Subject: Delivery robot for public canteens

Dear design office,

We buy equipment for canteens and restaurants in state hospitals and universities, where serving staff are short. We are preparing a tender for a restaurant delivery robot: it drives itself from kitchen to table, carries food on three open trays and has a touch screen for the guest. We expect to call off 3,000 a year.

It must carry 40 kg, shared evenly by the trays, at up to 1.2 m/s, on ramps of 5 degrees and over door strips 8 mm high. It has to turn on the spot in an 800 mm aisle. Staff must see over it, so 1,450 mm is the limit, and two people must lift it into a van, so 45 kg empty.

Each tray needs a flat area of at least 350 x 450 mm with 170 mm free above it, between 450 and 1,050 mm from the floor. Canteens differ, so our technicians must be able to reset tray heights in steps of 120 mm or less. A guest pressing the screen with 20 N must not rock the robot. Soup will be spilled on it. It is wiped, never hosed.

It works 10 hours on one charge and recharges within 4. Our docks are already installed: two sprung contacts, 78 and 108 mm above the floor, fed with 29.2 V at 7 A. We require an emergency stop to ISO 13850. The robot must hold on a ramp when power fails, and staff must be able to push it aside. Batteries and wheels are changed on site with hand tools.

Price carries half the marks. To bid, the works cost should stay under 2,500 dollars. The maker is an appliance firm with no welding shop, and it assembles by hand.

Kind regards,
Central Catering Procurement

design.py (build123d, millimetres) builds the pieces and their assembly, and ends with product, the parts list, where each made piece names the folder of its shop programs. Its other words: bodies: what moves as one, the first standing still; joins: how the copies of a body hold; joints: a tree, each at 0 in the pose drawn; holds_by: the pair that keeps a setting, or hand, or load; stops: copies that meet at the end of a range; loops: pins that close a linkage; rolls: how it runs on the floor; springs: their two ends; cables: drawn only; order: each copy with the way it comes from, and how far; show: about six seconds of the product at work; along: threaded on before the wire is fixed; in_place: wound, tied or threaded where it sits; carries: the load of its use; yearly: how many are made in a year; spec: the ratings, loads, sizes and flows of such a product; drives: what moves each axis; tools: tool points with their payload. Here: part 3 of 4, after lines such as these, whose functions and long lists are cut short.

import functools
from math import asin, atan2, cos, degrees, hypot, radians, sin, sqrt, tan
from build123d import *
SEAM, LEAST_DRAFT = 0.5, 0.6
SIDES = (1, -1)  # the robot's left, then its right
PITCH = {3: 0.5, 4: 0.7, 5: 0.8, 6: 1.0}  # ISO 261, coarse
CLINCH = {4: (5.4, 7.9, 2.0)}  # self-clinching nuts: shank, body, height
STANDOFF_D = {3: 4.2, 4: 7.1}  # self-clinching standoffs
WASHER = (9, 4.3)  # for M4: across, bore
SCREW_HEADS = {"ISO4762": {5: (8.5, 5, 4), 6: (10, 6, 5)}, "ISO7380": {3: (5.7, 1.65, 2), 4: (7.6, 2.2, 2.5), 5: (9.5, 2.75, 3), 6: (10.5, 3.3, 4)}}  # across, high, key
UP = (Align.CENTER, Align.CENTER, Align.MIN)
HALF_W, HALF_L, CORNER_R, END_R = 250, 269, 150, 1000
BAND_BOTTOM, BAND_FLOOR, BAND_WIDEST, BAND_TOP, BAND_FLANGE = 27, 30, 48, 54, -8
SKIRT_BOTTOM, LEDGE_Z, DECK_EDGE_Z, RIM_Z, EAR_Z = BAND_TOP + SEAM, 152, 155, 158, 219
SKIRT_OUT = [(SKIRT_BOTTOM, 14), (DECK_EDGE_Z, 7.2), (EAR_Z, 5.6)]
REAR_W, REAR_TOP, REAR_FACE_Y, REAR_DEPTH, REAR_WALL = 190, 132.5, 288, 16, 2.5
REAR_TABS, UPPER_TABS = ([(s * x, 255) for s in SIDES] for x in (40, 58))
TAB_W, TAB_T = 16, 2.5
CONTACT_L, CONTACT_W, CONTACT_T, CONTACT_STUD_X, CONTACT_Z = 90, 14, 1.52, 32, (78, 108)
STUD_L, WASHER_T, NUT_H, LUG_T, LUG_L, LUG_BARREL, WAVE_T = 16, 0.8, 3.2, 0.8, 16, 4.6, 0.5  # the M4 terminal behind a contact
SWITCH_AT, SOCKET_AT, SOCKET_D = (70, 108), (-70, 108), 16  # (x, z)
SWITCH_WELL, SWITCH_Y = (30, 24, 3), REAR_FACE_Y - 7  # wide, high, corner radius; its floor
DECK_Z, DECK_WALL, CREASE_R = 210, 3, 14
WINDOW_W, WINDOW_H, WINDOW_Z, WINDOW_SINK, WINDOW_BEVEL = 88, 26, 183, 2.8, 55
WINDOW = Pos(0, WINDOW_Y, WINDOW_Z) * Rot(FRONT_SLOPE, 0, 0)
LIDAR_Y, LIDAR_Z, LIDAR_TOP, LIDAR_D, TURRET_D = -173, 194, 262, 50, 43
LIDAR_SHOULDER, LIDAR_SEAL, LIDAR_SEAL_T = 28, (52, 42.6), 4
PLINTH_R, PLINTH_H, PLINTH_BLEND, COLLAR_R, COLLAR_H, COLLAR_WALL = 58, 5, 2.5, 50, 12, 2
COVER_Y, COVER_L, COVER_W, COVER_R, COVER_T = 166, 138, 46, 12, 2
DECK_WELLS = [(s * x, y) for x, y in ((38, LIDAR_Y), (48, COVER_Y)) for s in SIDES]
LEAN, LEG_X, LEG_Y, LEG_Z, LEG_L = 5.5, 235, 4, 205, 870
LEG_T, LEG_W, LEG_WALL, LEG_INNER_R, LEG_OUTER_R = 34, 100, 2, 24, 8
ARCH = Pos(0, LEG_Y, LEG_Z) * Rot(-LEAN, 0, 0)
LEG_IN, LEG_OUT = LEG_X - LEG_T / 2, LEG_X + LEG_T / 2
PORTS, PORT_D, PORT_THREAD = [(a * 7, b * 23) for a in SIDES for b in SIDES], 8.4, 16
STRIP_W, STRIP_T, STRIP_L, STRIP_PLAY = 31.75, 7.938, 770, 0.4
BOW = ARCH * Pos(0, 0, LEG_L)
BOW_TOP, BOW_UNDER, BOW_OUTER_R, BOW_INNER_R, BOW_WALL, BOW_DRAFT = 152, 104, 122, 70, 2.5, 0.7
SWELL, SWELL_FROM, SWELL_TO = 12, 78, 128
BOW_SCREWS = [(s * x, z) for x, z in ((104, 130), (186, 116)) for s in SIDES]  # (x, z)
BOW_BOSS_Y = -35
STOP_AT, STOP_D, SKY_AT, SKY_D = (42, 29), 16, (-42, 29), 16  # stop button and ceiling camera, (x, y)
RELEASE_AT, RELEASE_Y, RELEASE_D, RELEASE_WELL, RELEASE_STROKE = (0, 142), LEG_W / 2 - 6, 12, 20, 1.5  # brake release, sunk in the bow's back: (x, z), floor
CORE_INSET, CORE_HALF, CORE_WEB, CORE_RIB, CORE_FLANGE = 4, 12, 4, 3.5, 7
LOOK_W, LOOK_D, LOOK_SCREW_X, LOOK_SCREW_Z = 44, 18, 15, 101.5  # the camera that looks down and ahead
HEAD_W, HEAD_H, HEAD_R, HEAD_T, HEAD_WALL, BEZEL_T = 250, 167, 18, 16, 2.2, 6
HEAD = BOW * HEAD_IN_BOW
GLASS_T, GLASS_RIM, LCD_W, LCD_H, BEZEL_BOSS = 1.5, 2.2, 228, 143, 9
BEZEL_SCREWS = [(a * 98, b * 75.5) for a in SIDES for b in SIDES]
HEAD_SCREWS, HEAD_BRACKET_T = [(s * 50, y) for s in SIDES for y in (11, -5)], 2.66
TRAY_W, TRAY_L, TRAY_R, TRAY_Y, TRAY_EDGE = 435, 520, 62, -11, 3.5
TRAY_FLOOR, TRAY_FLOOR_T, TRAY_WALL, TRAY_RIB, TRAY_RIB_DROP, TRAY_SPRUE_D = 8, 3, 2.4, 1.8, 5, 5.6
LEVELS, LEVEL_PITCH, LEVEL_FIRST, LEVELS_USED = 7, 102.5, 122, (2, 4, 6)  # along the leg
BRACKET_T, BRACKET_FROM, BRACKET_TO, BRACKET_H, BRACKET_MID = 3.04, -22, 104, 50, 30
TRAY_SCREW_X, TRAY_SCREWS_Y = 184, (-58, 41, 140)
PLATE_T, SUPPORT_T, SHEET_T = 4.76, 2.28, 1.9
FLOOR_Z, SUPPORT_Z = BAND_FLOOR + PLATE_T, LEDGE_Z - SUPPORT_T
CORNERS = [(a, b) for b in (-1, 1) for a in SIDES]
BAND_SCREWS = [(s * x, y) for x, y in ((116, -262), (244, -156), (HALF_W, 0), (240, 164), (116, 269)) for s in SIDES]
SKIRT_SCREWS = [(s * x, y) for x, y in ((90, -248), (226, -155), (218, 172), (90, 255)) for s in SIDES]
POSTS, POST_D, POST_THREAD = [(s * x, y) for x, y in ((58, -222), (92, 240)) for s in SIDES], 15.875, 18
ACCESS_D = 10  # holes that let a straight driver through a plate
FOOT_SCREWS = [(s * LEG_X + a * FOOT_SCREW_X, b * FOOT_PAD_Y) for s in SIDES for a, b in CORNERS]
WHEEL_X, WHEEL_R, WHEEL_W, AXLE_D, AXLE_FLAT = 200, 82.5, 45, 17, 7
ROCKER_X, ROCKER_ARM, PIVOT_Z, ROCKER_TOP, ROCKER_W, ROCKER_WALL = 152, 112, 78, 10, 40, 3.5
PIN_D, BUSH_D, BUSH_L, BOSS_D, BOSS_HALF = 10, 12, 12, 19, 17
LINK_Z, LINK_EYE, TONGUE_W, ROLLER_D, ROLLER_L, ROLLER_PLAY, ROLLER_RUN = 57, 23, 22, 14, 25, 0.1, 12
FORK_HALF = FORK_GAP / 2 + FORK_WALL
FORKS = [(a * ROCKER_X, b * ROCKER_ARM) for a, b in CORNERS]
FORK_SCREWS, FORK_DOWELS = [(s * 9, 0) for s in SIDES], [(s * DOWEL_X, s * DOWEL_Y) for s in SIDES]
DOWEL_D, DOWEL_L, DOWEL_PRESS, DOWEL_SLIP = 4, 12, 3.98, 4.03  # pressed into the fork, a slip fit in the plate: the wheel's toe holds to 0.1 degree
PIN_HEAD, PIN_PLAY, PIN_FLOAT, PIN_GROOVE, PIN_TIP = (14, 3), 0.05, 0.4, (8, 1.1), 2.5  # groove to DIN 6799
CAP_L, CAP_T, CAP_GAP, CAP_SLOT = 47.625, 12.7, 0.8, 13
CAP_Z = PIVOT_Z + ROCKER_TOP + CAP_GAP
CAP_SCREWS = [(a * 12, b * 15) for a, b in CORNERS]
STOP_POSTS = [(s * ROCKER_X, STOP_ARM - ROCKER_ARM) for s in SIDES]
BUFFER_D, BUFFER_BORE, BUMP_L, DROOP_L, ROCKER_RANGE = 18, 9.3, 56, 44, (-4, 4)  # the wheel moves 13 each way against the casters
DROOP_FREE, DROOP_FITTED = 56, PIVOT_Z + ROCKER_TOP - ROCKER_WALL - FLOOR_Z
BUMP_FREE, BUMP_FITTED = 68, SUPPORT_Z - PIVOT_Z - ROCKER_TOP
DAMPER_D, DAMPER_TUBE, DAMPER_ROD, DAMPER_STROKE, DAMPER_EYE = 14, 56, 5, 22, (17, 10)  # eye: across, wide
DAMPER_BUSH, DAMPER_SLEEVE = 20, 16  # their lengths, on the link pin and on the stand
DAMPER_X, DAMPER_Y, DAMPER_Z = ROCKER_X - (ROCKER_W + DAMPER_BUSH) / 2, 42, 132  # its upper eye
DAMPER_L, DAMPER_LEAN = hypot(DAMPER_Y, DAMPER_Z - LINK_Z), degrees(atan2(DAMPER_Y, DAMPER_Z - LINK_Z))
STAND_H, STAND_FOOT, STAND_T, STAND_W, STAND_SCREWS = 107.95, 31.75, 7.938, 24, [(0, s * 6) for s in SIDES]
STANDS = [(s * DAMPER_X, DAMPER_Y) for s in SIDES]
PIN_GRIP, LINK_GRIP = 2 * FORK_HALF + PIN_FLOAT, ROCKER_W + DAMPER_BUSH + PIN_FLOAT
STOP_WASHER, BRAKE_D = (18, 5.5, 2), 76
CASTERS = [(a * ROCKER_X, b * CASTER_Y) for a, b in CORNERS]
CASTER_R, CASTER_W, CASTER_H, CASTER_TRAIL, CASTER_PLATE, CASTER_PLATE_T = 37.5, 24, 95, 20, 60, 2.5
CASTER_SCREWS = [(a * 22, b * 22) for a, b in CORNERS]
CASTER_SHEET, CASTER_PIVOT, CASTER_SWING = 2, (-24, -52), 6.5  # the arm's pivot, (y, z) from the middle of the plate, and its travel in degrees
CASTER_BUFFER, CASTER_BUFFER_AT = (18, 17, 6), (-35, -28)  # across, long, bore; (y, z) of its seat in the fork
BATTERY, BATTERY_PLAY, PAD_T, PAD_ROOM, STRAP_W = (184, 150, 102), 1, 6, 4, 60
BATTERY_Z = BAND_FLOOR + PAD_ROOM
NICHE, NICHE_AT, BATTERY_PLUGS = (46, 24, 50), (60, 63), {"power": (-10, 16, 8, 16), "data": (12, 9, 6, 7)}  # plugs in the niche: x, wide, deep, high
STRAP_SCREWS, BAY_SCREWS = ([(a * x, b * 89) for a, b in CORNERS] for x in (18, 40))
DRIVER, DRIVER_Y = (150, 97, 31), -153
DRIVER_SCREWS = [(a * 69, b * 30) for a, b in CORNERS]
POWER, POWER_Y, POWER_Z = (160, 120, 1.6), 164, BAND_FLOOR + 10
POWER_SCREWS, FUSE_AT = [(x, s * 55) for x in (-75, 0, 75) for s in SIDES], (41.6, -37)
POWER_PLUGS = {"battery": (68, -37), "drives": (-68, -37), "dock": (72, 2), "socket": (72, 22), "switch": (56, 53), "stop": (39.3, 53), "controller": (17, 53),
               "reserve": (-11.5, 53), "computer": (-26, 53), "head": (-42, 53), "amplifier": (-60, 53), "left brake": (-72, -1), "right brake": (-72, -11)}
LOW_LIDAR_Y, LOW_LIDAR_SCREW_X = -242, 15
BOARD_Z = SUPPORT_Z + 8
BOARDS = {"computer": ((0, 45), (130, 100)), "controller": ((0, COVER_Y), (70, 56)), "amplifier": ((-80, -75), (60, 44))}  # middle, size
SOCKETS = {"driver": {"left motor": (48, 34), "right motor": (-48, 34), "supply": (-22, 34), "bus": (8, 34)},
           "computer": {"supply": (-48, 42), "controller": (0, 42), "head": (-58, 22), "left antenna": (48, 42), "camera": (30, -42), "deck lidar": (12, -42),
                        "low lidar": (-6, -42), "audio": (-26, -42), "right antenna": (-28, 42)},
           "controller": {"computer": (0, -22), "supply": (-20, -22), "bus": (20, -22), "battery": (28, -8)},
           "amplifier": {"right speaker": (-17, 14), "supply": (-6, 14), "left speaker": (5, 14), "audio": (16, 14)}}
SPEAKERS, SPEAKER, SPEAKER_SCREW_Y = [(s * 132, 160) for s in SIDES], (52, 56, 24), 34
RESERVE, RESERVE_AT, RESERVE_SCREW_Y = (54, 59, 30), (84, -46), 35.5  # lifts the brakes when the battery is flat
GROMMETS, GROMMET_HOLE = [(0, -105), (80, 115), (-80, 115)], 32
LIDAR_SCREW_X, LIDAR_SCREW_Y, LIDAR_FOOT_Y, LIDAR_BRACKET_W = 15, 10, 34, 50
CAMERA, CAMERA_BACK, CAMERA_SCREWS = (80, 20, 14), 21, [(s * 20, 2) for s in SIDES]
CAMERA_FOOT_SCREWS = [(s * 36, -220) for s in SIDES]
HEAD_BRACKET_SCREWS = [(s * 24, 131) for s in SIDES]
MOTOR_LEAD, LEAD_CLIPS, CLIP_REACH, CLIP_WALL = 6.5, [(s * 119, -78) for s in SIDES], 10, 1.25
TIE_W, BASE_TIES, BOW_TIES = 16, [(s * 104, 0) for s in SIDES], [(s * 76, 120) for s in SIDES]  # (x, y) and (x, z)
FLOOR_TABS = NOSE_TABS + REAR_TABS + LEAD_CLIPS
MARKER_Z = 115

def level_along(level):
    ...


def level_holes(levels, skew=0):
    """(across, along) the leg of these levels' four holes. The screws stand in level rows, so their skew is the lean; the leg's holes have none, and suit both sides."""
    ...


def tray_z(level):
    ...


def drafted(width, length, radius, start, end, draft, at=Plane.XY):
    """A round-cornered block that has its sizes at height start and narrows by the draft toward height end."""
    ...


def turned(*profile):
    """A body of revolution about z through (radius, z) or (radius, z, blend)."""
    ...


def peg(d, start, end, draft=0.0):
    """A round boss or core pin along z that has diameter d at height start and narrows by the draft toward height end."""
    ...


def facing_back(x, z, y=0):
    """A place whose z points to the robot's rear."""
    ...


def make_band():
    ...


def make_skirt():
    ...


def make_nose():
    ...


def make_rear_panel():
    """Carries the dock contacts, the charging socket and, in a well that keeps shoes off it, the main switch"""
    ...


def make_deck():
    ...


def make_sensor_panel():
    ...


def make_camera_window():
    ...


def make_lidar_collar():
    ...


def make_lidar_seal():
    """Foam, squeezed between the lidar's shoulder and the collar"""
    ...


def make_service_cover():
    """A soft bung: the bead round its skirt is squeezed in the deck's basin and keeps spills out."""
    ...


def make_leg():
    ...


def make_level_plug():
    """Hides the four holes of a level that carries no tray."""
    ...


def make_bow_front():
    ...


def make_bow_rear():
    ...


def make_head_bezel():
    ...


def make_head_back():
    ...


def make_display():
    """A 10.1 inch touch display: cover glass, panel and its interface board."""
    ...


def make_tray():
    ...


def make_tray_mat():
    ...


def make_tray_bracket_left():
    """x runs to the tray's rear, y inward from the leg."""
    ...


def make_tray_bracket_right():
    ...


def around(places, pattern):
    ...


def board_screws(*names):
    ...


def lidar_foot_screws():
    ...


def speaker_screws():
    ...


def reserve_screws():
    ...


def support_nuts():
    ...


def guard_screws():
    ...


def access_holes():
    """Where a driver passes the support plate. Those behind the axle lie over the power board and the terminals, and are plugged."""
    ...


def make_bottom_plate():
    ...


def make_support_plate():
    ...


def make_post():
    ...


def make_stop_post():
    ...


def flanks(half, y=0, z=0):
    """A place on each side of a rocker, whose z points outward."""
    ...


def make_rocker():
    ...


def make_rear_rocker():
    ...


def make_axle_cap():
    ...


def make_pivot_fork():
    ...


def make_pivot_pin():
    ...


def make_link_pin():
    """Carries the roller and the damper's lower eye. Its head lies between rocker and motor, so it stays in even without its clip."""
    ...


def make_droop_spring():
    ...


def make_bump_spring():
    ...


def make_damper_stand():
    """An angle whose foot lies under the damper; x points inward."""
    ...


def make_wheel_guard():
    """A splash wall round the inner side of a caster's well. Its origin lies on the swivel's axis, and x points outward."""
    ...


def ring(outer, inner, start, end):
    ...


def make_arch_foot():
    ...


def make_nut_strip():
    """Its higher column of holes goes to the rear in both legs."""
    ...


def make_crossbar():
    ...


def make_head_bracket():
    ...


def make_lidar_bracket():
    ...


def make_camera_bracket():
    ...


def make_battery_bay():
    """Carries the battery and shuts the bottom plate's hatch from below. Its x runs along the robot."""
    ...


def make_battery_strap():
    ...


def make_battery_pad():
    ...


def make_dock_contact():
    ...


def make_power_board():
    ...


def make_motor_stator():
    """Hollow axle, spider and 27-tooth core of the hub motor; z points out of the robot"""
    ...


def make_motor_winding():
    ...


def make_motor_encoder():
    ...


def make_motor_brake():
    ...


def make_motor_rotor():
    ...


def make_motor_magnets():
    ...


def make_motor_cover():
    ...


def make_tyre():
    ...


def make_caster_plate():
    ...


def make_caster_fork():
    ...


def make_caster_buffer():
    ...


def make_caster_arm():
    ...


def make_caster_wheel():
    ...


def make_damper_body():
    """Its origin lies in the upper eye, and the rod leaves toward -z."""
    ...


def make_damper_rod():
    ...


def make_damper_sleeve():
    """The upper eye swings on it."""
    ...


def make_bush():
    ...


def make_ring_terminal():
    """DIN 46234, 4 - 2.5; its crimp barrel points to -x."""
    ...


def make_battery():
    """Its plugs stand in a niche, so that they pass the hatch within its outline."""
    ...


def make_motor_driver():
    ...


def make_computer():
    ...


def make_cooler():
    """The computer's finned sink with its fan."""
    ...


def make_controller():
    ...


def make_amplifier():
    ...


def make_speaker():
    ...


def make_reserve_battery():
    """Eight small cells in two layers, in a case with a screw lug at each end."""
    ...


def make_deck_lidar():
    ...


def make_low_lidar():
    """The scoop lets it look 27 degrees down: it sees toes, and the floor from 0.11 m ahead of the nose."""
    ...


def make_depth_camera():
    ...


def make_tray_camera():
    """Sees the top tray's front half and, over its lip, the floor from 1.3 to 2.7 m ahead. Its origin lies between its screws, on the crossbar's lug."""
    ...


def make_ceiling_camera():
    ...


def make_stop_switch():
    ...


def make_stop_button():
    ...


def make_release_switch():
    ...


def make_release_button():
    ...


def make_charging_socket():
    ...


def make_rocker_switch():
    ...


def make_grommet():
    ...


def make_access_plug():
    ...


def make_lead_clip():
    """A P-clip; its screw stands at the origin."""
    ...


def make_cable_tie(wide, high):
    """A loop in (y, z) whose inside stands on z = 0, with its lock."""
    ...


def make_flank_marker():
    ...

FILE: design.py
# ---------------------------------------------------------------- Standard parts

def make_screw(standard):
    kind, size = standard.split()
    d, length = map(float, size.lstrip("M").split("x"))
    r = d / 2
    if kind == "TAPPING":
        head, high, key = 1.9 * d, 0.83 * d, 0.55 * d
        shape = [(0.1 * d, -length), (r, 0.8 * d - length), (r, 0), (head / 2, 0), (head / 2, high, 0.33 * d)]
    else:
        head, high, key = SCREW_HEADS[kind][d]
        crown = [(head / 2, high, 0.1 * d)] if kind != "ISO7380" else [(head / 2, 0.2 * high), (0.38 * head, 0.75 * high, 0.4 * d), (0.22 * head, high)]
        shape = [(r - 0.11 * d, -length), (r, 0.11 * d - length), (r, 0), (head / 2, 0), *crown]
    with BuildPart() as screw:
        add(turned((0, -length), *shape, (0, high)))
        with BuildSketch(Plane.XY.offset(high)):
            RegularPolygon(key / 2, 6, major_radius=False)
        extrude(amount=-0.55 * high, mode=Mode.SUBTRACT)
    return screw.part


def make_nut(d, flats, high):
    with BuildPart() as nut:
        with BuildSketch():
            RegularPolygon(flats / 2, 6, major_radius=False)
            Circle(d / 2, mode=Mode.SUBTRACT)
        extrude(amount=high)
    return nut.part


def make_dowel(d, length):
    """ISO 2338, m6."""
    return turned((0, 0), (0.4 * d, 0), (d / 2, 0.1 * d), (d / 2, length - 0.1 * d), (0.4 * d, length), (0, length))


def make_clip():
    """DIN 6799, size 8; it opens toward +x."""
    with BuildPart() as clip:
        add(ring(16, PIN_GROOVE[0], 0, 1))
        with Locations((5, 0)):
            Box(10, 5.8, 1, align=UP, mode=Mode.SUBTRACT)
    return clip.part


def make_clinch_nut(d):
    shank, body, high = CLINCH[d]
    return turned((d / 2, -0.9), (shank / 2, -0.9), (shank / 2, 0), (body / 2, 0), (body / 2, high), (d / 2, high))


# ---------------------------------------------------------------- Where the copies stand

def above(points, z):
    return [Pos(x, y, z) for x, y in points]


def below(points, z):
    return [Pos(x, y, z) * FLIP for x, y in points]


def within(places, pattern):
    return [place * at for place in places for at in pattern]


FLIP = Rot(180, 0, 0)
BOTH = [Rot(0, 0, 0), Rot(0, 0, 180)]
WHEELS = within(BOTH, [Pos(WHEEL_X, 0, WHEEL_R) * Rot(0, 90, 0)])
BEARINGS = within(WHEELS, [Pos(0, 0, -20), Pos(0, 0, 9)])
PIVOTS = above(FORKS, PIVOT_Z)
PINS = [at * Rot(0, s * 90, 0) * Pos(0, 0, -FORK_HALF) for at, (s, _) in zip(PIVOTS, CORNERS)]
CAPS = [Pos(s * ROCKER_X, 0, CAP_Z) for s in SIDES]
LINKS = within(BOTH, [Pos(ROCKER_X, 0, LINK_Z) * Rot(0, 90, 0)])
LINK_PINS = within(LINKS, [Pos(0, 0, ROCKER_W / 2) * FLIP])
DAMPERS = [Pos(x, y, DAMPER_Z) * Rot(-DAMPER_LEAN, 0, 0) for x, y in STANDS]
SLEEVES = [Pos(x, y, DAMPER_Z) * Rot(0, -s * 90, 0) for (x, y), s in zip(STANDS, SIDES)]
SWIVELS = above(CASTERS, CASTER_H)
ACCESS_PLUGS = above([(x, y) for x, y in access_holes() if y > 0], SUPPORT_Z)
LEGS = [ARCH * turn * Pos(LEG_X, 0) for turn in BOTH]
TRAYS = [Pos(0, TRAY_Y, tray_z(level)) for level in LEVELS_USED]
PLUGS = within(LEGS, [Pos(-LEG_T / 2, 0, level_along(k)) * Rot(0, -90, 0) for k in range(LEVELS) if k not in LEVELS_USED])
STOP, SKY = (BOW * Pos(x, 0, BOW_TOP + SWELL) * Rot(-BOW_DRAFT, 0, 0) * Pos(0, y) for x, y in (STOP_AT, SKY_AT))
RELEASE = BOW * facing_back(*RELEASE_AT, RELEASE_Y)
STUDS = [Pos(s * CONTACT_STUD_X, REAR_FACE_Y + CONTACT_T, z) * Rot(90, 0, 0) for z in CONTACT_Z for s in SIDES]
LUGS = within(STUDS[::2], [Pos(0, 0, CONTACT_T + REAR_WALL + WASHER_T + NUT_H)])  # clamped between two nuts and a spring washer, with no plastic in the joint
SKIRT_LEAN = atan2(SKIRT_OUT[0][1] - SKIRT_OUT[1][1], DECK_EDGE_Z - SKIRT_BOTTOM)
MARKERS = [turn * Pos(HALF_W + SKIRT_OUT[1][1] + (DECK_EDGE_Z - MARKER_Z) * tan(SKIRT_LEAN), 0, MARKER_Z) * Rot(0, 90 - degrees(SKIRT_LEAN), 0) for turn in BOTH]

# Metric screws carry a locking patch to DIN 267-28.
SCREWS = {
    "Caster screw": ("ISO7380 M5x12", below(around(CASTERS, CASTER_SCREWS), CASTER_H - CASTER_PLATE_T)),
    "Droop buffer screw": ("ISO7380 M5x16", below(STOP_POSTS, BAND_FLOOR)),
    "Bump buffer screw": ("ISO7380 M5x20", above(STOP_POSTS, LEDGE_Z + STOP_WASHER[2])),  # long enough to draw the support plate down on the free springs
    "Stand screw": ("ISO7380 M5x12", below(around(STANDS, STAND_SCREWS), BAND_FLOOR)),
    "Damper screw": ("ISO4762 M5x25", within(SLEEVES, [Pos(0, 0, DAMPER_SLEEVE / 2)])),
    "Guard screw": ("TAPPING 3.5x13", below(guard_screws(), BAND_FLOOR)),
    "Fork screw": ("ISO7380 M6x12", below(around(FORKS, FORK_SCREWS), BAND_FLOOR)),
    "Cap screw": ("ISO4762 M6x25", within(CAPS, above(CAP_SCREWS, CAP_T))),  # 4 N m; they draw the cap onto the axle's flat
    "Strap screw": ("ISO7380 M4x6", above(STRAP_SCREWS, FLOOR_Z + SHEET_T)),
    "Bay screw": ("ISO7380 M4x6", below(BAY_SCREWS, BAND_FLOOR - SHEET_T)),
    "Driver screw": ("ISO7380 M4x8", above(around([(0, DRIVER_Y)], DRIVER_SCREWS), FLOOR_Z + 3)),
    "Power board screw": ("ISO7380 M3x6", above(around([(0, POWER_Y)], POWER_SCREWS), POWER_Z + POWER[2])),
    "Low lidar screw": ("ISO7380 M4x10", below([(s * LOW_LIDAR_SCREW_X, LOW_LIDAR_Y) for s in SIDES], BAND_FLOOR)),
    "Post screw": ("ISO7380 M6x12", below(POSTS, BAND_FLOOR)),
    "Leg screw": ("ISO4762 M5x20", within(LEGS, below(PORTS, -CORE_FLANGE))),
    "Foot screw": ("ISO7380 M6x12", below(FOOT_SCREWS, BAND_FLOOR)),
    "Support screw": ("ISO7380 M6x12", above(POSTS + FOOT_SCREWS, LEDGE_Z)),
    "Board screw": ("ISO7380 M3x6", above(board_screws(), BOARD_Z + 1.6)),
    "Speaker screw": ("ISO7380 M4x8", above(speaker_screws(), LEDGE_Z + SHEET_T)),
    "Reserve screw": ("ISO7380 M4x8", above(reserve_screws(), LEDGE_Z + SHEET_T)),
    "Deck lidar screw": ("ISO7380 M3x8", below([(a * LIDAR_SCREW_X, LIDAR_Y + b * LIDAR_SCREW_Y) for a, b in CORNERS], LIDAR_Z - SHEET_T)),
    "Depth camera screw": ("ISO7380 M3x8", within([WINDOW], below(CAMERA_SCREWS, -CAMERA_BACK - SHEET_T))),
    "Sensor bracket screw": ("ISO7380 M4x8", above(lidar_foot_screws() + CAMERA_FOOT_SCREWS, LEDGE_Z + SHEET_T)),
    "Band screw": ("ISO7380 M4x8", below(BAND_SCREWS, BAND_BOTTOM - WASHER_T)),  # 0.4 N m, on a washer that bridges the slot
    "Tab screw": ("ISO7380 M4x10", above(FLOOR_TABS, SKIRT_BOTTOM + SEAM + TAB_T)),
    "Upper tab screw": ("ISO7380 M4x10", below(UPPER_TABS, REAR_TOP - SEAM - TAB_T)),
    "Skirt screw": ("ISO7380 M4x8", above(SKIRT_SCREWS, DECK_EDGE_Z)),
    "Deck screw": ("ISO7380 M4x8", above(DECK_WELLS, DECK_EDGE_Z)),
    "Crossbar screw": ("ISO4762 M5x20", within(LEGS, above(PORTS, LEG_L + CORE_FLANGE))),
    "Head bracket screw": ("ISO7380 M4x10", [BOW * facing_back(x, z, -CORE_WEB / 2 - HEAD_BRACKET_T) * FLIP for x, z in HEAD_BRACKET_SCREWS]),
    "Tray camera screw": ("ISO7380 M3x10", [BOW * facing_back(s * LOOK_SCREW_X, LOOK_SCREW_Z, CORE_WEB / 2) for s in SIDES]),
    "Bow screw": ("TAPPING 3.5x13", [BOW * facing_back(x, z, BOW_BOSS_Y + BOW_WALL) for x, z in BOW_SCREWS]),
    "Head screw": ("ISO7380 M4x8", within([HEAD], above(HEAD_SCREWS, HEAD_WALL - HEAD_T))),
    "Bezel screw": ("TAPPING 2.2x6.5", within([HEAD], below(BEZEL_SCREWS, -BEZEL_BOSS - 2))),
    "Tray bracket screw": ("ISO7380 M5x16", [ARCH * Pos(s * (LEG_IN - BRACKET_T), v, z) * Rot(0, -s * 90, 0)
                                             for s in SIDES for v, z in level_holes(LEVELS_USED, LEAN)]),  # 4 N m, with the bracket set level
    "Tray screw": ("TAPPING 2.9x9.5", within(TRAYS, below([(s * TRAY_SCREW_X, y) for s in SIDES for y in TRAY_SCREWS_Y], -BRACKET_T))),
}


def placed(piece, places):
    return [at * piece for at in places]


def screws(name):
    return placed(make_screw(SCREWS[name][0]), SCREWS[name][1])


if __name__ == "__main__":
    assembly = Compound(children=[
        Pos(0, 0, BAND_FLOOR) * make_bottom_plate(),  # Bottom plate-1
        Pos(0, 0, SUPPORT_Z) * make_support_plate(),  # Support plate-1
        *placed(make_post(), above(POSTS, FLOOR_Z)),  # Post
        *placed(make_caster_plate(), SWIVELS),  # Caster plate
        *placed(make_caster_fork(), SWIVELS),  # Caster fork
        *placed(make_caster_arm(), SWIVELS),  # Caster arm
        *placed(make_caster_buffer(), within(SWIVELS, [facing_back(0, *CASTER_BUFFER_AT[::-1])])),  # Caster buffer
        *placed(make_caster_wheel(), [Pos(x, y + CASTER_TRAIL, CASTER_R) * Rot(0, 90, 0) for x, y in CASTERS]),  # Caster wheel
        *placed(make_pivot_fork(), above(FORKS, FLOOR_Z)),  # Pivot fork
        *placed(make_dowel(DOWEL_D, DOWEL_L), above(around(FORKS, FORK_DOWELS), BAND_FLOOR)),  # Fork dowel
        *placed(make_pivot_pin(), PINS),  # Pivot pin
        *placed(make_clip(), [at * Pos(0, 0, PIN_GRIP + 0.05) * Rot(0, 0, 90 - s * 90) for at, (s, _) in zip(PINS, CORNERS)]),  # Pin clip
        *placed(make_rocker(), PIVOTS[:2]),  # Rocker
        *placed(make_rear_rocker(), within(PIVOTS[2:], [Rot(0, 0, 180)])),  # Rear rocker
        *placed(make_bush(), within(PIVOTS, flanks(BOSS_HALF))),  # Bush
        *placed(make_link_pin(), LINK_PINS),  # Link pin
        *placed(make_clip(), within(LINK_PINS, [Pos(0, 0, LINK_GRIP + 0.05)])),  # Link clip
        *placed(ring(ROLLER_D, PIN_D + ROLLER_PLAY, -ROLLER_L / 2, ROLLER_L / 2), LINKS),  # Link roller
        *placed(make_axle_cap(), CAPS),  # Axle cap
        *placed(make_stop_post(), above(STOP_POSTS, FLOOR_Z)),  # Stop post
        *placed(ring(BUFFER_D, BUFFER_BORE, 0, DROOP_L), above(STOP_POSTS, FLOOR_Z)),  # Droop buffer
        *placed(ring(BUFFER_D, BUFFER_BORE, 0, BUMP_L), below(STOP_POSTS, SUPPORT_Z)),  # Bump buffer
        *placed(make_droop_spring(), above(STOP_POSTS, FLOOR_Z)),  # Droop spring
        *placed(make_bump_spring(), below(STOP_POSTS, SUPPORT_Z)),  # Bump spring
        *placed(make_damper_stand(), [at * turn for at, turn in zip(above(STANDS, FLOOR_Z), BOTH[::-1])]),  # Damper stand
        *placed(make_damper_sleeve(), SLEEVES),  # Damper sleeve
        *placed(make_damper_body(), DAMPERS),  # Damper body
        *placed(make_damper_rod(), DAMPERS),  # Damper rod
        *placed(make_wheel_guard(), [at * turn for at, turn in zip(above(CASTERS, FLOOR_Z), 2 * BOTH)]),  # Wheel guard
        *placed(ring(*STOP_WASHER[:2], 0, STOP_WASHER[2]), above(STOP_POSTS, LEDGE_Z)),  # Stop washer
        *placed(make_motor_stator(), WHEELS),  # Motor stator
        *placed(make_motor_winding(), WHEELS),  # Motor winding
        *placed(make_motor_encoder(), WHEELS),  # Motor encoder
        *placed(make_motor_brake(), WHEELS),  # Motor brake
        *placed(ring(BRAKE_D, 44, 14, 16), WHEELS),  # Brake lining
        *placed(ring(22.8, AXLE_D, 0, 10), BEARINGS),  # Hub bearing inner ring
        *placed(ring(35, 22.9, 0, 10), BEARINGS),  # Hub bearing outer ring
        *placed(make_motor_rotor(), WHEELS),  # Motor rotor
        *placed(make_motor_magnets(), WHEELS),  # Motor magnets
        *placed(make_motor_cover(), WHEELS),  # Motor cover
        *placed(make_tyre(), WHEELS),  # Tyre
        Pos(0, 0, BAND_FLOOR - SHEET_T) * Rot(0, 0, 90) * make_battery_bay(),  # Battery bay-1
        *placed(make_battery_pad(), [Pos(0, 0, BAND_FLOOR), Pos(0, 0, BATTERY_Z + BATTERY[2] + PAD_ROOM - PAD_T)]),  # Battery pad
        Pos(0, 0, BATTERY_Z) * make_battery(),  # Battery-1
        Pos(0, 0, FLOOR_Z) * make_battery_strap(),  # Battery strap-1
        Pos(0, DRIVER_Y, FLOOR_Z) * make_motor_driver(),  # Motor driver-1
        Pos(0, POWER_Y, POWER_Z) * make_power_board(),  # Power board-1
        Pos(*BOARDS["computer"][0], BOARD_Z) * make_computer(),  # Computer-1
        Pos(*BOARDS["computer"][0], BOARD_Z + 3.6) * make_cooler(),  # Cooler-1
        Pos(*BOARDS["controller"][0], BOARD_Z) * make_controller(),  # Motion controller-1
        Pos(*BOARDS["amplifier"][0], BOARD_Z) * make_amplifier(),  # Amplifier-1
        Pos(*RESERVE_AT, LEDGE_Z) * make_reserve_battery(),  # Reserve battery-1
        *placed(make_speaker(), above(SPEAKERS, LEDGE_Z)),  # Speaker
        *placed(drafted(17, 47, 2, 0, 1, 0), above(SPEAKERS, LEDGE_Z + SPEAKER[2])),  # Antenna
        *placed(make_grommet(), above(GROMMETS, SUPPORT_Z)),  # Grommet
        *placed(make_access_plug(), ACCESS_PLUGS),  # Access plug
        Pos(0, LOW_LIDAR_Y, FLOOR_Z) * make_low_lidar(),  # Low lidar-1
        Pos(0, LIDAR_Y, LEDGE_Z) * make_lidar_bracket(),  # Lidar bracket-1
        Pos(0, LIDAR_Y, LIDAR_Z) * make_deck_lidar(),  # Deck lidar-1
        make_camera_bracket(),  # Camera bracket-1
        WINDOW * Pos(0, 0, -CAMERA_BACK) * make_depth_camera(),  # Depth camera-1
        make_band(),  # Lower band-1
        *placed(ring(*WASHER, 0, WASHER_T), below(BAND_SCREWS, BAND_BOTTOM)),  # Band washer
        make_nose(),  # Nose-1
        make_skirt(),  # Skirt-1
        *placed(make_flank_marker(), MARKERS),  # Flank marker
        make_rear_panel(),  # Rear panel-1
        *placed(make_dock_contact(), [facing_back(0, z, REAR_FACE_Y) for z in CONTACT_Z]),  # Dock contact
        *placed(peg(4, 0, STUD_L), STUDS),  # Contact stud
        *placed(ring(*WASHER, 0, WASHER_T), within(STUDS, [Pos(0, 0, CONTACT_T + REAR_WALL)])),  # Contact washer
        *placed(make_nut(4, 7, NUT_H), within(STUDS, [Pos(0, 0, CONTACT_T + REAR_WALL + WASHER_T)]) + within(LUGS, [Pos(0, 0, LUG_T + WAVE_T)])),  # Contact nut
        *placed(make_ring_terminal(), LUGS),  # Ring terminal
        *placed(ring(*WASHER, 0, WAVE_T), within(LUGS, [Pos(0, 0, LUG_T)])),  # Spring washer
        facing_back(*SWITCH_AT, SWITCH_Y) * make_rocker_switch(),  # Main switch-1
        facing_back(*SOCKET_AT, REAR_FACE_Y) * make_charging_socket(),  # Charging socket-1
        facing_back(*SOCKET_AT, REAR_FACE_Y - REAR_WALL) * FLIP * make_nut(SOCKET_D, 24, 8),  # Socket nut-1
        make_deck(),  # Deck-1
        make_sensor_panel(),  # Sensor panel-1
        WINDOW * Pos(0, 0, -WINDOW_SINK) * make_camera_window(),  # Camera window-1
        Pos(0, LIDAR_Y, DECK_Z + PLINTH_H) * make_lidar_collar(),  # Lidar collar-1
        Pos(0, LIDAR_Y, LIDAR_Z + LIDAR_SHOULDER) * make_lidar_seal(),  # Lidar seal-1
        Pos(0, COVER_Y, DECK_Z - COVER_T) * make_service_cover(),  # Service cover-1
        *placed(make_arch_foot(), [Pos(s * LEG_X, 0) for s in SIDES]),  # Arch foot
        *placed(make_leg(), LEGS),  # Leg
        *placed(make_nut_strip(), [ARCH * Pos(s * (LEG_IN + LEG_WALL + STRIP_T / 2), 0) for s in SIDES]),  # Nut strip
        *placed(make_level_plug(), PLUGS),  # Level plug
        BOW * make_crossbar(),  # Crossbar-1
        BOW * make_head_bracket(),  # Head bracket-1
        BOW * Pos(0, -CORE_WEB / 2, LOOK_SCREW_Z) * make_tray_camera(),  # Tray camera-1
        BOW * make_bow_front(),  # Bow front-1
        BOW * make_bow_rear(),  # Bow rear-1
        STOP * make_stop_switch(),  # Stop switch-1
        STOP * make_stop_button(),  # Stop button-1
        SKY * make_ceiling_camera(),  # Ceiling camera-1
        *placed(make_nut(STOP_D, 24, 8), within([STOP, SKY], [Pos(0, 0, -BOW_WALL) * FLIP])),  # Panel nut
        RELEASE * make_release_switch(),  # Release switch-1
        RELEASE * make_release_button(),  # Release button-1
        RELEASE * Pos(0, 0, -BOW_WALL) * FLIP * make_nut(RELEASE_D, 18, 6),  # Release nut-1
        HEAD * make_head_back(),  # Head back-1
        HEAD * make_head_bezel(),  # Head bezel-1
        HEAD * make_display(),  # Display-1
        *placed(make_tray_bracket_left(), within(TRAYS, [Pos(LEG_IN, 0) * Rot(0, 0, 90)])),  # Left tray bracket
        *placed(make_tray_bracket_right(), within(TRAYS, [Pos(-LEG_IN, 0) * Rot(0, 0, -90)])),  # Right tray bracket
        *placed(make_tray(), TRAYS),  # Tray
        *placed(make_tray_mat(), within(TRAYS, [Pos(0, 0, TRAY_FLOOR)])),  # Tray mat
        *placed(ring(STANDOFF_D[4], 4, 0, 25), above(FLOOR_TABS, BAND_FLOOR)),  # Tab standoff
        *placed(ring(STANDOFF_D[4], 4, 0, 20), below(UPPER_TABS, LEDGE_Z)),  # Upper standoff
        *placed(make_lead_clip(), [at * turn for at, turn in zip(above(LEAD_CLIPS, SKIRT_BOTTOM + SEAM), BOTH)]),  # Lead clip
        *placed(make_cable_tie(TIE_W, SUPPORT_T + 4.5), within(below(BASE_TIES, LEDGE_Z), [Rot(0, 0, 90)])),  # Base tie
        *placed(make_cable_tie(2 * CORE_HALF, 8.6), [BOW * Pos(x, 0, BOW_UNDER + CORE_INSET) for x, _ in BOW_TIES]),  # Bow tie
        *placed(ring(STANDOFF_D[3], 3, 0, 10), above(around([(0, POWER_Y)], POWER_SCREWS), BAND_FLOOR)),  # Power standoff
        *placed(ring(STANDOFF_D[3], 3, 0, 8), above(board_screws(), SUPPORT_Z)),  # Board standoff
        *placed(make_clinch_nut(4), below(support_nuts(), SUPPORT_Z)),  # Support nut
        *placed(make_clinch_nut(4), within([HEAD], below(HEAD_SCREWS, -HEAD_T - HEAD_BRACKET_T))),  # Head nut
        *screws("Caster screw"),  # Caster screw
        *screws("Droop buffer screw"),  # Droop buffer screw
        *screws("Bump buffer screw"),  # Bump buffer screw
        *screws("Stand screw"),  # Stand screw
        *screws("Damper screw"),  # Damper screw
        *screws("Guard screw"),  # Guard screw
        *screws("Fork screw"),  # Fork screw
        *screws("Cap screw"),  # Cap screw
        *screws("Strap screw"),  # Strap screw
        *screws("Bay screw"),  # Bay screw
        *screws("Driver screw"),  # Driver screw
        *screws("Power board screw"),  # Power board screw
        *screws("Low lidar screw"),  # Low lidar screw
        *screws("Post screw"),  # Post screw
        *screws("Leg screw"),  # Leg screw
        *screws("Foot screw"),  # Foot screw
        *screws("Support screw"),  # Support screw
        *screws("Board screw"),  # Board screw
        *screws("Speaker screw"),  # Speaker screw
        *screws("Reserve screw"),  # Reserve screw
        *screws("Deck lidar screw"),  # Deck lidar screw
        *screws("Depth camera screw"),  # Depth camera screw
        *screws("Sensor bracket screw"),  # Sensor bracket screw
        *screws("Band screw"),  # Band screw
        *screws("Tab screw"),  # Tab screw
        *screws("Upper tab screw"),  # Upper tab screw
        *screws("Skirt screw"),  # Skirt screw
        *screws("Deck screw"),  # Deck screw
        *screws("Crossbar screw"),  # Crossbar screw
        *screws("Head bracket screw"),  # Head bracket screw
        *screws("Tray camera screw"),  # Tray camera screw
        *screws("Bow screw"),  # Bow screw
        *screws("Head screw"),  # Head screw
        *screws("Bezel screw"),  # Bezel screw
        *screws("Tray bracket screw"),  # Tray bracket screw
        *screws("Tray screw"),  # Tray screw
    ])


# ---------------------------------------------------------------- The product

def copies(name, count, first=1):
    return [f"{name}-{k}" for k in range(first, first + count)]


def put(names, way, travel):
    return {"put": [names] if isinstance(names, str) else names, "from": list(way), "travel": travel}


def axis_of(place):
    return tuple(Plane(place).z_dir)


def point(place, *at):
    return tuple((place * Pos(*at)).position)


def drive_in(name, share=0, shares=1):
    """The step that drives these screws, or one share of them, along their axis."""
    standard, places = SCREWS[name]
    count = len(places) // shares
    return put(copies(name, count, share * count + 1), axis_of(places[share * count]), {"Deck screw": 70, "Bow screw": 100, "Support screw": 130, "Upper tab screw": 115}.get(name, float(standard.split("x")[1]) + 4))

def cable(d, colour, *corners, start="frame"):
    """A lead through these corners, each rounded by its fourth figure, or else as widely as its neighbours allow, up to six diameters."""
    spots = [Vector(*c[:3]) for c in corners]
    runs = [b - a for a, b in zip(spots, spots[1:])]
    through = [[start, tuple(spots[0]), tuple(runs[0].normalized())]]
    for k, (spot, a, b) in enumerate(zip(spots[1:], runs, runs[1:])):
        lead = corners[k + 1][3] if len(corners[k + 1]) > 3 else min(6 * d, a.length * (0.48 if k else 0.9), b.length * (0.48 if k < len(runs) - 2 else 0.9))
        through += [["frame", tuple(spot + run.normalized() * lead * s), tuple(run.normalized())] for run, s in ((a, -1), (b, 1))]
    return {"d": d, "finish": f"{colour} rubber", "through": through + [["frame", tuple(spots[-1]), tuple(runs[-1].normalized())]]}


def plug(board, name, rise, shift=0.0):
    """A socket, and the corner above it at height rise."""
    if board == "power":
        (x, y), (x0, y0), z = POWER_PLUGS[name], (0, POWER_Y), POWER_Z + POWER[2]
    elif board == "driver":
        (x, y), (x0, y0), z = SOCKETS[board][name], (0, DRIVER_Y), FLOOR_Z + DRIVER[2] + 7
    else:
        (x, y), (x0, y0), z = SOCKETS[board][name], BOARDS[board][0], BOARD_Z + 8.6
    return [(x0 + x + shift, y0 + y, z), (x0 + x + shift, y0 + y, rise)]


def battery_plug(name, rise, shift=0.0):
    """A plug in the battery's niche, and the corner above it at height rise."""
    x, *_, high = BATTERY_PLUGS[name]
    return [(NICHE_AT[0] + x + shift, NICHE_AT[1], z) for z in (BATTERY_Z + BATTERY[2] - NICHE[2] + high, rise)]


def grommet(k, dx, dy, *heights):
    return [(GROMMETS[k][0] + dx, GROMMETS[k][1] + dy, z) for z in heights]


def climb(side, u, tied):
    """Through a drip loop under the deck, up a leg, round the bow's shoulder and through the tie, so far behind the crossbar's middle."""
    depth, z = 27 + tied, BOW_UNDER + 10.2
    return [(side * 185, 66 + u, 170), (side * (226 + u), 54 + u / 2, 179), point(ARCH, side * (LEG_X + u), 40, -4), point(BOW, side * (LEG_X + u), 40, -30),
            (*point(BOW, side * (LEG_X - 7), depth + 3, 24), 8), (*point(BOW, side * (LEG_X - 7), depth, z), 78), point(BOW, side * 102, tied, z), point(BOW, side * 56, tied, z)]


def through_tie(k, dx, d):
    """Forward under the support plate."""
    return [(BASE_TIES[k][0] + dx, y, SUPPORT_Z - d / 2) for y in (45, -45)]


def through_clip(k):
    x, y = LEAD_CLIPS[k]
    return [(x - SIDES[k] * CLIP_REACH, y + dy, SKIRT_BOTTOM + SEAM + CLIP_WALL + MOTOR_LEAD / 2) for dy in (28, -34)]


ABOVE, BELOW, FRONT, BACK, UP_LEG = (0, 0, 1), (0, 0, -1), (0, -1, 0), (0, 1, 0), axis_of(ARCH)
BOW_BACK, BOW_FRONT = axis_of(BOW * Rot(-90, 0, 0)), axis_of(BOW * Rot(90, 0, 0))
OVER_LEGS = [[0, 0, 170], [800 * v for v in UP_LEG]]
HANDS = list(zip((1, 2), ("left", "right"), SIDES))
ROCKERS = ["left rocker", "right rocker", "left rear rocker", "right rear rocker"]
MOTOR = "6.5 inch brushless hub motor 24 V 250 W, 6.5 N m, with tyre, two 6003-2RS bearings, 1024-line encoder and spring-applied brake of 5 N m"
CASTER = "shock-absorbing plate swivel castor, polyurethane wheel 75 x 24, 50 kg, swing arm preloaded to 200 N, 30 N/mm over 5 mm"
DAMPER = f"miniature hydraulic damper {DAMPER_D} mm with bushed eyes, stroke {DAMPER_STROKE}, 3 N s/mm both ways, relief at 250 N"
RELEASE_UNIT = "momentary push button 12 mm, spring return, 1 NO, IP65, 36 V 2 A"
STOP_UNIT = "emergency stop switch 16 mm, latching, 2 NC, 30 V 3 A"


def motor_fixed(k):
    return [f"Motor {part}-{k}" for part in ("stator", "winding", "encoder", "brake")] + copies("Hub bearing inner ring", 2, 2 * k - 1)


def motor_turning(k):
    return [f"{part}-{k}" for part in ("Motor rotor", "Motor magnets", "Motor cover", "Brake lining", "Tyre")] + copies("Hub bearing outer ring", 2, 2 * k - 1)


def rocker_group(name, k):
    """A rocker with its bushes and caster; k counts the corners."""
    return {"group": f"arm {k}", "steps": [{"put": [name]}, put(f"Bush-{2 * k - 1}", (1, 0, 0), 20), put(f"Bush-{2 * k}", (-1, 0, 0), 20),
                                           put([f"Caster {part}-{k}" for part in ("plate", "fork", "arm", "buffer", "wheel")], BELOW, 60), drive_in("Caster screw", k - 1, 4)]}


def on_rocker(k):
    return [f"Caster plate-{k}", *copies("Caster screw", 4, 4 * k - 3), *copies("Bush", 2, 2 * k - 1)]


def thread(d, start, end, male=False, pitch=None):
    return {"male": male, "d": d, "pitch": pitch or PITCH[d], "from": list(start), "to": list(end)}


def bought(name, material, finish, grams, threads=()):
    return {"bought": name, "material": material, "finish": finish, "grams": grams, **({"threads": threads} if threads else {})}


WHITE, GREY, BLACK = "#eceef2 plastic", "#aab3bd plastic", "#1c1d20 plastic"
MADE = {
    "Lower band": ("ABS", GREY), "Nose": ("ABS", GREY), "Skirt": ("ABS", WHITE), "Rear panel": ("PC-ABS V0", BLACK), "Deck": ("ABS", BLACK),
    "Sensor panel": ("ABS", BLACK), "Camera window": ("PC", "#0b0c1c plastic"), "Lidar collar": ("ABS", BLACK), "Service cover": ("TPE", BLACK),
    "Bow front": ("ABS", WHITE), "Bow rear": ("ABS", WHITE), "Level plug": ("TPE", WHITE), "Head back": ("PC-ABS", BLACK), "Head bezel": ("PC-ABS", BLACK),
    "Tray": ("PC-ABS", BLACK), "Tray mat": ("silicone", "#2a2c2e rubber"), "Leg": ("aluminium 6063-T6", "#eceef2 paint"), "Nut strip": ("aluminium 6061-T6", "aluminium"),
    "Left tray bracket": ("aluminium 5052-H32", "#26282b paint"), "Right tray bracket": ("aluminium 5052-H32", "#26282b paint"),
    "Bottom plate": ("mild steel S235", "black paint"), "Support plate": ("aluminium 5052-H32", "aluminium"), "Post": ("aluminium 6061-T6", "aluminium"),
    "Rear rocker": ("aluminium A380", "aluminium"), "Rocker": ("aluminium A380", "aluminium"), "Arch foot": ("aluminium A380", "aluminium"),
    "Crossbar": ("aluminium A380", "aluminium"), "Axle cap": ("aluminium 6061-T6", "aluminium"), "Pivot fork": ("aluminium 6061-T6", "aluminium"),
    "Pivot pin": ("stainless steel 303", "stainless steel"), "Stop post": ("aluminium 6061-T6", "aluminium"), "Battery pad": ("foam", "black rubber"),
    "Dock contact": ("brass C260", "nickel"), "Power board": ("FR4", "green plastic"),
    **{name: ("galvanised steel DX51D", "zinc steel") for name in ("Battery bay", "Battery strap", "Lidar bracket", "Camera bracket", "Head bracket")},
    "Lidar seal": ("foam", "black rubber"), "Link pin": ("stainless steel 303", "stainless steel"), "Damper stand": ("aluminium 6061-T6", "aluminium"),
    "Droop spring": ("spring steel", "black paint"), "Bump spring": ("spring steel", "black paint"), "Wheel guard": ("PP", BLACK),
}

product = {
    "name": "Restaurant delivery robot with three trays",
    "yearly": 3000,
    "pieces": {
        **{name: {"folder": name.lower().replace(" ", "_"), "material": material, "finish": finish} for name, (material, finish) in MADE.items()},
        **{name: {"bought": standard} for name, (standard, _) in SCREWS.items()},
        "Tab standoff": {"bought": "STANDOFF M4x25"}, "Power standoff": {"bought": "STANDOFF M3x10"}, "Board standoff": {"bought": "STANDOFF M3x8"},
        "Upper standoff": {"bought": "STANDOFF M4x20"},
        "Support nut": {"bought": "CLINCH M4"}, "Head nut": {"bought": "CLINCH M4"}, "Contact stud": {"bought": f"STUD M4x{STUD_L}"}, "Contact nut": {"bought": "ISO4032 M4"},
        "Contact washer": {"bought": "ISO7089 M4"}, "Spring washer": {"bought": "DIN137 M4"}, "Ring terminal": bought("crimp ring terminal DIN 46234, M4, 2.5 mm2", "copper", "tin", 1),
        "Fork dowel": {"bought": f"ISO2338 {DOWEL_D}x{DOWEL_L}"}, "Pin clip": {"bought": "DIN6799 8"}, "Link clip": {"bought": "DIN6799 8"},
        "Band washer": {"bought": "ISO7089 M4"}, "Stop washer": bought("extra large washer for M5, ISO 7094", "steel", "zinc steel", 4),
        "Socket nut": {"bought": "ISO4035 M16x1"}, "Panel nut": {"bought": "ISO4035 M16x1"}, "Release nut": {"bought": "ISO4035 M12x0.75"},
        "Motor stator": bought(MOTOR, "steel", "steel", 800), "Motor winding": bought(MOTOR, "copper", "copper", 400),
        "Motor encoder": bought(MOTOR, "FR4", "green plastic", 15), "Motor rotor": bought(MOTOR, "steel", "black paint", 860),
        "Motor magnets": bought(MOTOR, "steel", "nickel", 150), "Motor cover": bought(MOTOR, "aluminium", "aluminium", 120),
        "Motor brake": bought(MOTOR, "steel", "zinc steel", 400), "Brake lining": bought(MOTOR, "bakelite", "dark grey plastic", 12),
        "Hub bearing inner ring": bought(MOTOR, "steel", "steel", 14), "Hub bearing outer ring": bought(MOTOR, "steel", "steel", 25),
        "Tyre": bought(MOTOR, "rubber", "black rubber", 400),
        "Caster plate": bought(CASTER, "steel", "zinc steel", 115), "Caster fork": bought(CASTER, "steel", "zinc steel", 130),
        "Caster arm": bought(CASTER, "steel", "zinc steel", 60), "Caster buffer": bought(CASTER, "rubber", "black rubber", 5),
        "Caster wheel": bought(CASTER, "PA6", "dark grey plastic", 110),
        "Damper body": bought(DAMPER, "steel", "black paint", 45), "Damper rod": bought(DAMPER, "steel", "chrome", 22), "Damper sleeve": bought(DAMPER, "steel", "zinc steel", 10),
        "Bush": bought("flanged polymer plain bearing 10 x 12 x 12", "acetal (POM)", "dark grey plastic", 1),
        "Link roller": bought(f"polymer sleeve bearing {PIN_D} x {ROLLER_D} x {ROLLER_L}", "acetal (POM)", "dark grey plastic", 3),
        "Droop buffer": bought(f"hollow polyurethane buffer {BUFFER_D} x {DROOP_L}, 90 Shore A, for a 3/8 inch rod", "rubber", "black rubber", 22),
        "Bump buffer": bought(f"hollow polyurethane buffer {BUFFER_D} x {BUMP_L}, 90 Shore A, for a 3/8 inch rod", "rubber", "black rubber", 28),
        "Grommet": bought("rubber grommet for a 32 mm hole", "rubber", "black rubber", 3),
        "Access plug": bought(f"closed rubber grommet for a {ACCESS_D} mm hole", "rubber", "black rubber", 0.5),
        "Lead clip": bought("nylon P-clip for a 6.5 mm lead", "PA6", "black plastic", 1),
        **{name: bought("nylon cable tie 3.6 x 140", "PA6", "black plastic", 0.5) for name in ("Base tie", "Bow tie")},
        "Battery": bought("LiFePO4 battery pack 25.6 V 20 Ah, 40 A, with protection board, thermistor and charge gauge on RS485", "ABS", "#2565b8 plastic", 4500),
        "Reserve battery": bought("LiFePO4 battery pack 25.6 V 0.6 Ah, 1 A, with protection board and two screw lugs", "ABS", "#2565b8 plastic", 180),
        "Motor driver": bought("dual hub servo driver 24 V, 2 x 15 A, CAN", "aluminium", "black paint", 430),
        "Computer": bought("single-board computer 12 V 12 W with Wi-Fi, 4G and LoRa radios", "FR4", "green plastic", 130),
        "Cooler": bought("heat sink with fan 12 V 1 W, plugged into the computer", "aluminium", "black paint", 75),
        "Motion controller": bought("motion controller board 5 V 1 W with inertial sensor, CAN, RS485 and USB-C", "FR4", "green plastic", 30),
        "Amplifier": bought("class D amplifier board 24 V, 2 x 20 W peak", "FR4", "green plastic", 30),
        "Speaker": bought("box speaker 8 ohm 20 W peak", "ABS", "black plastic", 85),
        "Antenna": bought("self-adhesive flat antenna 47 x 17", "FR4", "black plastic", 3),
        "Deck lidar": bought("360 degree lidar 5 V 2 W, 25 m", "PC", "#08080a plastic", 140,
                             [thread(3, (a * LIDAR_SCREW_X, b * LIDAR_SCREW_Y, 0), (a * LIDAR_SCREW_X, b * LIDAR_SCREW_Y, 8)) for a, b in CORNERS]),
        "Low lidar": bought("solid-state 3D lidar 5 V 1 W, field 120 x 65 degrees", "PC", "#0b0c1c plastic", 80, [thread(4, (s * LOW_LIDAR_SCREW_X, 0, 0), (s * LOW_LIDAR_SCREW_X, 0, 8)) for s in SIDES]),
        "Depth camera": bought("USB depth camera 5 V 2 W, 80 mm", "aluminium", "black paint", 45, [thread(3, (x, y, 0), (x, y, 8)) for x, y in CAMERA_SCREWS]),
        "Tray camera": bought("USB depth camera 5 V 1.5 W, 44 mm, field 87 x 58 degrees", "aluminium", "black paint", 22, [thread(3, (s * LOOK_SCREW_X, 0, 0), (s * LOOK_SCREW_X, -8, 0)) for s in SIDES]),
        "Ceiling camera": bought("USB infrared positioning camera 5 V 1 W, M16 barrel", "aluminium", "black paint", 16, [thread(SKY_D, (0, 0, 0), (0, 0, -22), True, 1)]),
        "Stop switch": bought(STOP_UNIT, "PA6", "yellow plastic", 14, [thread(STOP_D, (0, 0, 0), (0, 0, -26), True, 1)]),
        "Stop button": bought(STOP_UNIT, "PA6", "red plastic", 6),
        "Display": bought("10.1 inch touch display 12 V 5 W with cover glass and USB hub", "glass", "#10122b paint", 380),
        "Main switch": {"bought": "SWITCH rocker"},
        "Release switch": bought(RELEASE_UNIT, "PA6", "black plastic", 5, [thread(RELEASE_D, (0, 0, 0), (0, 0, -18), True, 0.75)]),
        "Release button": bought(RELEASE_UNIT, "PA6", "black plastic", 1),
        "Charging socket": bought("GX16 panel socket, 2 pins, 10 A", "zinc", "nickel", 12, [thread(SOCKET_D, (0, 0, 0), (0, 0, -14), True, 1)]),
        "Flank marker": bought("self-adhesive amber reflector, hexagon 28", "acrylic", "#d9922e plastic", 1),
    },
    "bodies": {
        "frame": ["Bottom plate-1"],
        **{f"{hand} rocker": [f"Rocker-{k}", f"Axle cap-{k}", f"Link pin-{k}", f"Link clip-{k}", f"Link roller-{k}", *copies("Cap screw", 4, 4 * k - 3), *on_rocker(k), *motor_fixed(k)] for k, hand, s in HANDS},
        **{f"{hand} rear rocker": [f"Rear rocker-{k}", *on_rocker(k + 2)] for k, hand, s in HANDS},
        **{f"{hand} wheel": motor_turning(k) for k, hand, s in HANDS},
        **{f"{hand} damper {part}": [f"Damper {part}-{k}"] for k, hand, s in HANDS for part in ("body", "rod")},
        **{f"caster fork {k}": [f"Caster fork-{k}", f"Caster buffer-{k}"] for k in range(1, 5)},
        **{f"caster {part} {k}": [f"Caster {part}-{k}"] for k in range(1, 5) for part in ("arm", "wheel")},
        "stop button": ["Stop button-1"], "release button": ["Release button-1"],
    },
    # Standoffs, nuts and studs are self-clinching: the sheet flows into their groove. Most of what is glued sticks by adhesive tape
    "joins": [
        *[[name, "Bottom plate-1", "press"] for name in copies("Tab standoff", len(FLOOR_TABS)) + copies("Power standoff", 6)],
        *[[name, "Support plate-1", "press"] for name in copies("Board standoff", 12) + copies("Upper standoff", 2) + copies("Support nut", len(support_nuts()))],
        *[[name, "Head bracket-1", "press"] for name in copies("Head nut", 4)],
        *[[f"Contact stud-{k + 1}", f"Dock contact-{k // 2 + 1}", "press"] for k in range(4)],
        *[[name, rocker, "press"] for k, rocker in enumerate(copies("Rocker", 2) + copies("Rear rocker", 2)) for name in copies("Bush", 2, 2 * k + 1)],
        *[[f"Fork dowel-{k + 1}", f"Pivot fork-{k // 2 + 1}", "press"] for k in range(8)],
        *[[f"{name}-{k}", f"{on}-{k}", "press"] for name, on in (("Droop buffer", "Stop post"), ("Bump buffer", "Stop post")) for k in (1, 2)],
        *[[f"Level plug-{k + 1}", f"Leg-{2 * k // len(PLUGS) + 1}", "press"] for k in range(len(PLUGS))],
        *[[f"Tray mat-{k}", f"Tray-{k}", "rests"] for k in (1, 2, 3)],
        *[[name, "Deck-1", "glue"] for name in ("Sensor panel-1", "Camera window-1")],
        *[[f"Antenna-{k}", f"Speaker-{k}", "glue"] for k in (1, 2)],
        *[[f"{tie}-{k}", on, "tie"] for tie, on in (("Base tie", "Support plate-1"), ("Bow tie", "Crossbar-1")) for k in (1, 2)],
        *[[name, "Skirt-1", "glue"] for name in copies("Flank marker", 2)],
        ["Lidar collar-1", "Deck-1", "snap"], ["Service cover-1", "Deck-1", "press"], ["Main switch-1", "Rear panel-1", "snap"],
        ["Display-1", "Head bezel-1", "glue"], ["Cooler-1", "Computer-1", "glue"],
        ["Battery pad-1", "Battery bay-1", "glue"], ["Battery pad-2", "Battery strap-1", "glue"],
    ],
    "joints": [
        # The floor sets the rockers: as a wheel rises, both casters of its side sink
        *[{"name": name, "type": "hinge", "on": "frame", "moves": name, "at": [x, y, PIVOT_Z], "axis": [1, 0, 0], "holds_by": "load", **({"range": list(ROCKER_RANGE)} if y < 0 else {})}
          for name, (x, y) in zip(ROCKERS, FORKS)],
        *[{"name": f"{hand} wheel", "type": "hinge", "on": f"{hand} rocker", "moves": f"{hand} wheel", "at": [s * WHEEL_X, 0, WHEEL_R], "axis": [1, 0, 0]} for k, hand, s in HANDS],
        *[{"name": f"caster swivel {k}", "type": "hinge", "on": ROCKERS[k - 1], "moves": f"caster fork {k}", "at": [x, y, CASTER_H - 10], "axis": [0, 0, 1]} for k, (x, y) in enumerate(CASTERS, 1)],
        *[{"name": f"caster arm {k}", "type": "hinge", "on": f"caster fork {k}", "moves": f"caster arm {k}", "at": point(at, 0, *CASTER_PIVOT), "axis": [1, 0, 0],
           "range": [0, CASTER_SWING], "holds_by": [f"Caster buffer-{k}", f"Caster arm-{k}"]} for k, at in enumerate(SWIVELS, 1)],
        *[{"name": f"caster wheel {k}", "type": "hinge", "on": f"caster arm {k}", "moves": f"caster wheel {k}", "at": [x, y + CASTER_TRAIL, CASTER_R], "axis": [1, 0, 0]}
          for k, (x, y) in enumerate(CASTERS, 1)],
        {"name": "stop button", "type": "slide", "on": "frame", "moves": "stop button", "at": point(STOP, 0, 0, 0), "axis": axis_of(STOP), "range": [-4, 0],
         "holds_by": ["Stop switch-1", "Stop button-1"]},
        {"name": "release button", "type": "slide", "on": "frame", "moves": "release button", "at": point(RELEASE, 0, 0, 0), "axis": axis_of(RELEASE),
         "range": [-RELEASE_STROKE, 0], "holds_by": "hand"},
        *[joint for (k, hand, s), at in zip(HANDS, DAMPERS) for joint in (
            {"name": f"{hand} damper eye", "type": "hinge", "on": "frame", "moves": f"{hand} damper body", "at": point(at, 0, 0, 0), "axis": [1, 0, 0]},
            {"name": f"{hand} damper", "type": "slide", "on": f"{hand} damper body", "moves": f"{hand} damper rod", "at": point(at, 0, 0, -DAMPER_TUBE), "axis": axis_of(at)})],
    ],
    "springs": [{"copy": f"{end} spring-{k}", "from": ["frame", [x, y, z]], "to": [f"{hand} rocker", [x, y, z + length]]}
                for (k, hand, s), (x, y) in zip(HANDS, STOP_POSTS) for end, z, length in (("Droop", FLOOR_Z, DROOP_FITTED), ("Bump", SUPPORT_Z, -BUMP_FITTED))],
    "stops": [{"joint": f"{hand} rocker", "at": at, "between": [f"Rocker-{k}", f"{end} buffer-{k}"]} for k, hand, s in HANDS for at, end in zip(ROCKER_RANGE, ("Droop", "Bump"))],
    "loops": [loop for k, hand, s in HANDS for loop in (
        {"between": [f"{hand} rear rocker", f"{hand} rocker"], "type": "slot", "at": [s * ROCKER_X, 0, LINK_Z], "axis": [1, 0, 0], "along": [0, 1, 0]},
        {"between": [f"{hand} damper rod", f"{hand} rocker"], "at": [s * DAMPER_X, 0, LINK_Z], "axis": [1, 0, 0]})],
    # Direct drive: 1.2 m/s on a tyre of 165 is 833 degrees a second. The driver brakes electrically; without power the spring-applied
    # brakes take over with 5 N m each, against the 2.8 that hold it fully loaded on 5 degrees.
    # 6.5 N m takes 10.4 A, so its 15 A give 9.4. Fully loaded, speeding up by 0.5 m/s2 on a slope of 5 degrees asks 5.2 N m of each wheel.
    "drives": [{"joint": f"{hand} wheel", "by": [f"Motor stator-{k}", f"Motor rotor-{k}"], "rated": 6.5, "peak": 9.4, "speed": 833, "brake": True} for k, hand, s in HANDS],
    "rolls": {"along": list(FRONT), "wheels": [[f"{hand} wheel", f"Tyre-{k}"] for k, hand, s in HANDS] + [[f"caster wheel {k}", f"Caster wheel-{k}"] for k in range(1, 5)]},
    # 40 kg in all, shared by the three trays
    "tools": [{"on": f"Tray-{k}", "at": point(at, 0, 0, TRAY_FLOOR), "payload_kg": 13.4} for k, at in enumerate(TRAYS, 1)],
    "carries": [{"on": [f"Tray-{k}"], "newtons": 131} for k in (1, 2, 3)],
    # Rails, all from the power board:
    #   25.6 V, 34 A peak: battery, XT60, 4 mm2. A 29.2 V, 7 A charger feeds it from the dock contacts or the socket, through an ideal diode each and one 10 A fuse.
    #   Drive rail 25.6 V, 30 A peak: 30 A fuse, two relays in series, XT60, 4 mm2 to the motor driver. The first relay precharges the driver through 10 ohms,
    #     then the second closes. Each coil is fed through the main switch and its own contact of the stop button, which so cuts the drives at once.
    #     A charger in the socket, or the release button, holds the first relay off.
    #   Brake rail 25.6 V, 0.9 A to lift and half the voltage to hold: fed through the stop button's second contact, switched by the motion controller, one plug a
    #     brake. Stop button, main switch or a dead supply apply both brakes. To push the robot, a hand on the bow holds the release button down.
    #     It is fed from that same contact and only switches the brakes' transistor, so the stop button overrides it, and letting go applies the brakes.
    #   Reserve 25.6 V, 0.6 Ah, for the brakes alone: charged from the battery through a diode and 22 ohms. It joins the brakes' feed ahead of the stop button's
    #     second contact, through 10 kilohms, too little to lift a brake. The held release button uses that trace to close a second transistor past the resistor.
    #     A diode keeps the reserve out of the switched rail. The stop button cuts it too, and with a dead supply one failed transistor can't lift the brakes.
    #   Switched rail 25.6 V, 4 A: 5 A fuse, main switch; feeds the converters, the amplifier and the stop button's loops.
    #   12 V, 3 A: computer with its fan, display, and the sensors on their USB. 5 V, 1 A: motion controller.
    # Left and right motor, 15 A peak each: driver channels 1 and 2; phases, Hall sensors, encoder and brake share one lead through the hollow axle,
    # and the brake's pair runs on from its plug to the power board.
    # The motion controller reads both stop loops, the release button, the drive rail (so a welded relay shows at each start), dock and socket, and the battery's gauge by RS485.
    # Driver: CAN from the motion controller. Both lidars and the deck camera: USB from the computer, with their 5 V. Ceiling and tray camera: the display's hub.
    # Head power and the stop lead, whose fifth core is the release, climb the left leg, data the right. Battery, drive and dock leads are single cores; the others hold all their cores.
    # Each voltage has its own family of plug. The battery's leads are sleeved, and looped so that it is plugged in below the hatch.
    "cables": [
        *[cable(4.5, colour, *battery_plug("power", 138, dx), (44 + dx, 196, 138), (50 + dx, 196, 86), *plug("power", "battery", 86, dx)[::-1]) for colour, dx in (("red", -3.6), ("black", 3.6))],
        cable(2.5, "green", *battery_plug("data", 130), (58, 104, 130), (58, 200, 130), (80, 200, 106), *grommet(1, -1, 9, 106, 190), *plug("controller", "battery", 190)[::-1]),
        *[cable(4.5, colour, *plug("power", "drives", z, dx), (dx - 104, 92, z), *through_tie(1, 0.7 * dx, 4.5), (dx - 104, -96, z), *plug("driver", "supply", z, dx)[::-1])
          for colour, dx, z in (("red", 3.6, 126), ("black", -3.6, 120))],
        *[cable(MOTOR_LEAD, "black", (s * (ROCKER_X - ROCKER_W / 2 + 1), 0, WHEEL_R), (s * 102, 0, WHEEL_R), *through_clip(k - 1), (s * 104, -116, 112),
                *plug("driver", f"{hand} motor", 112)[::-1], start=f"{hand} rocker") for k, hand, s in HANDS],
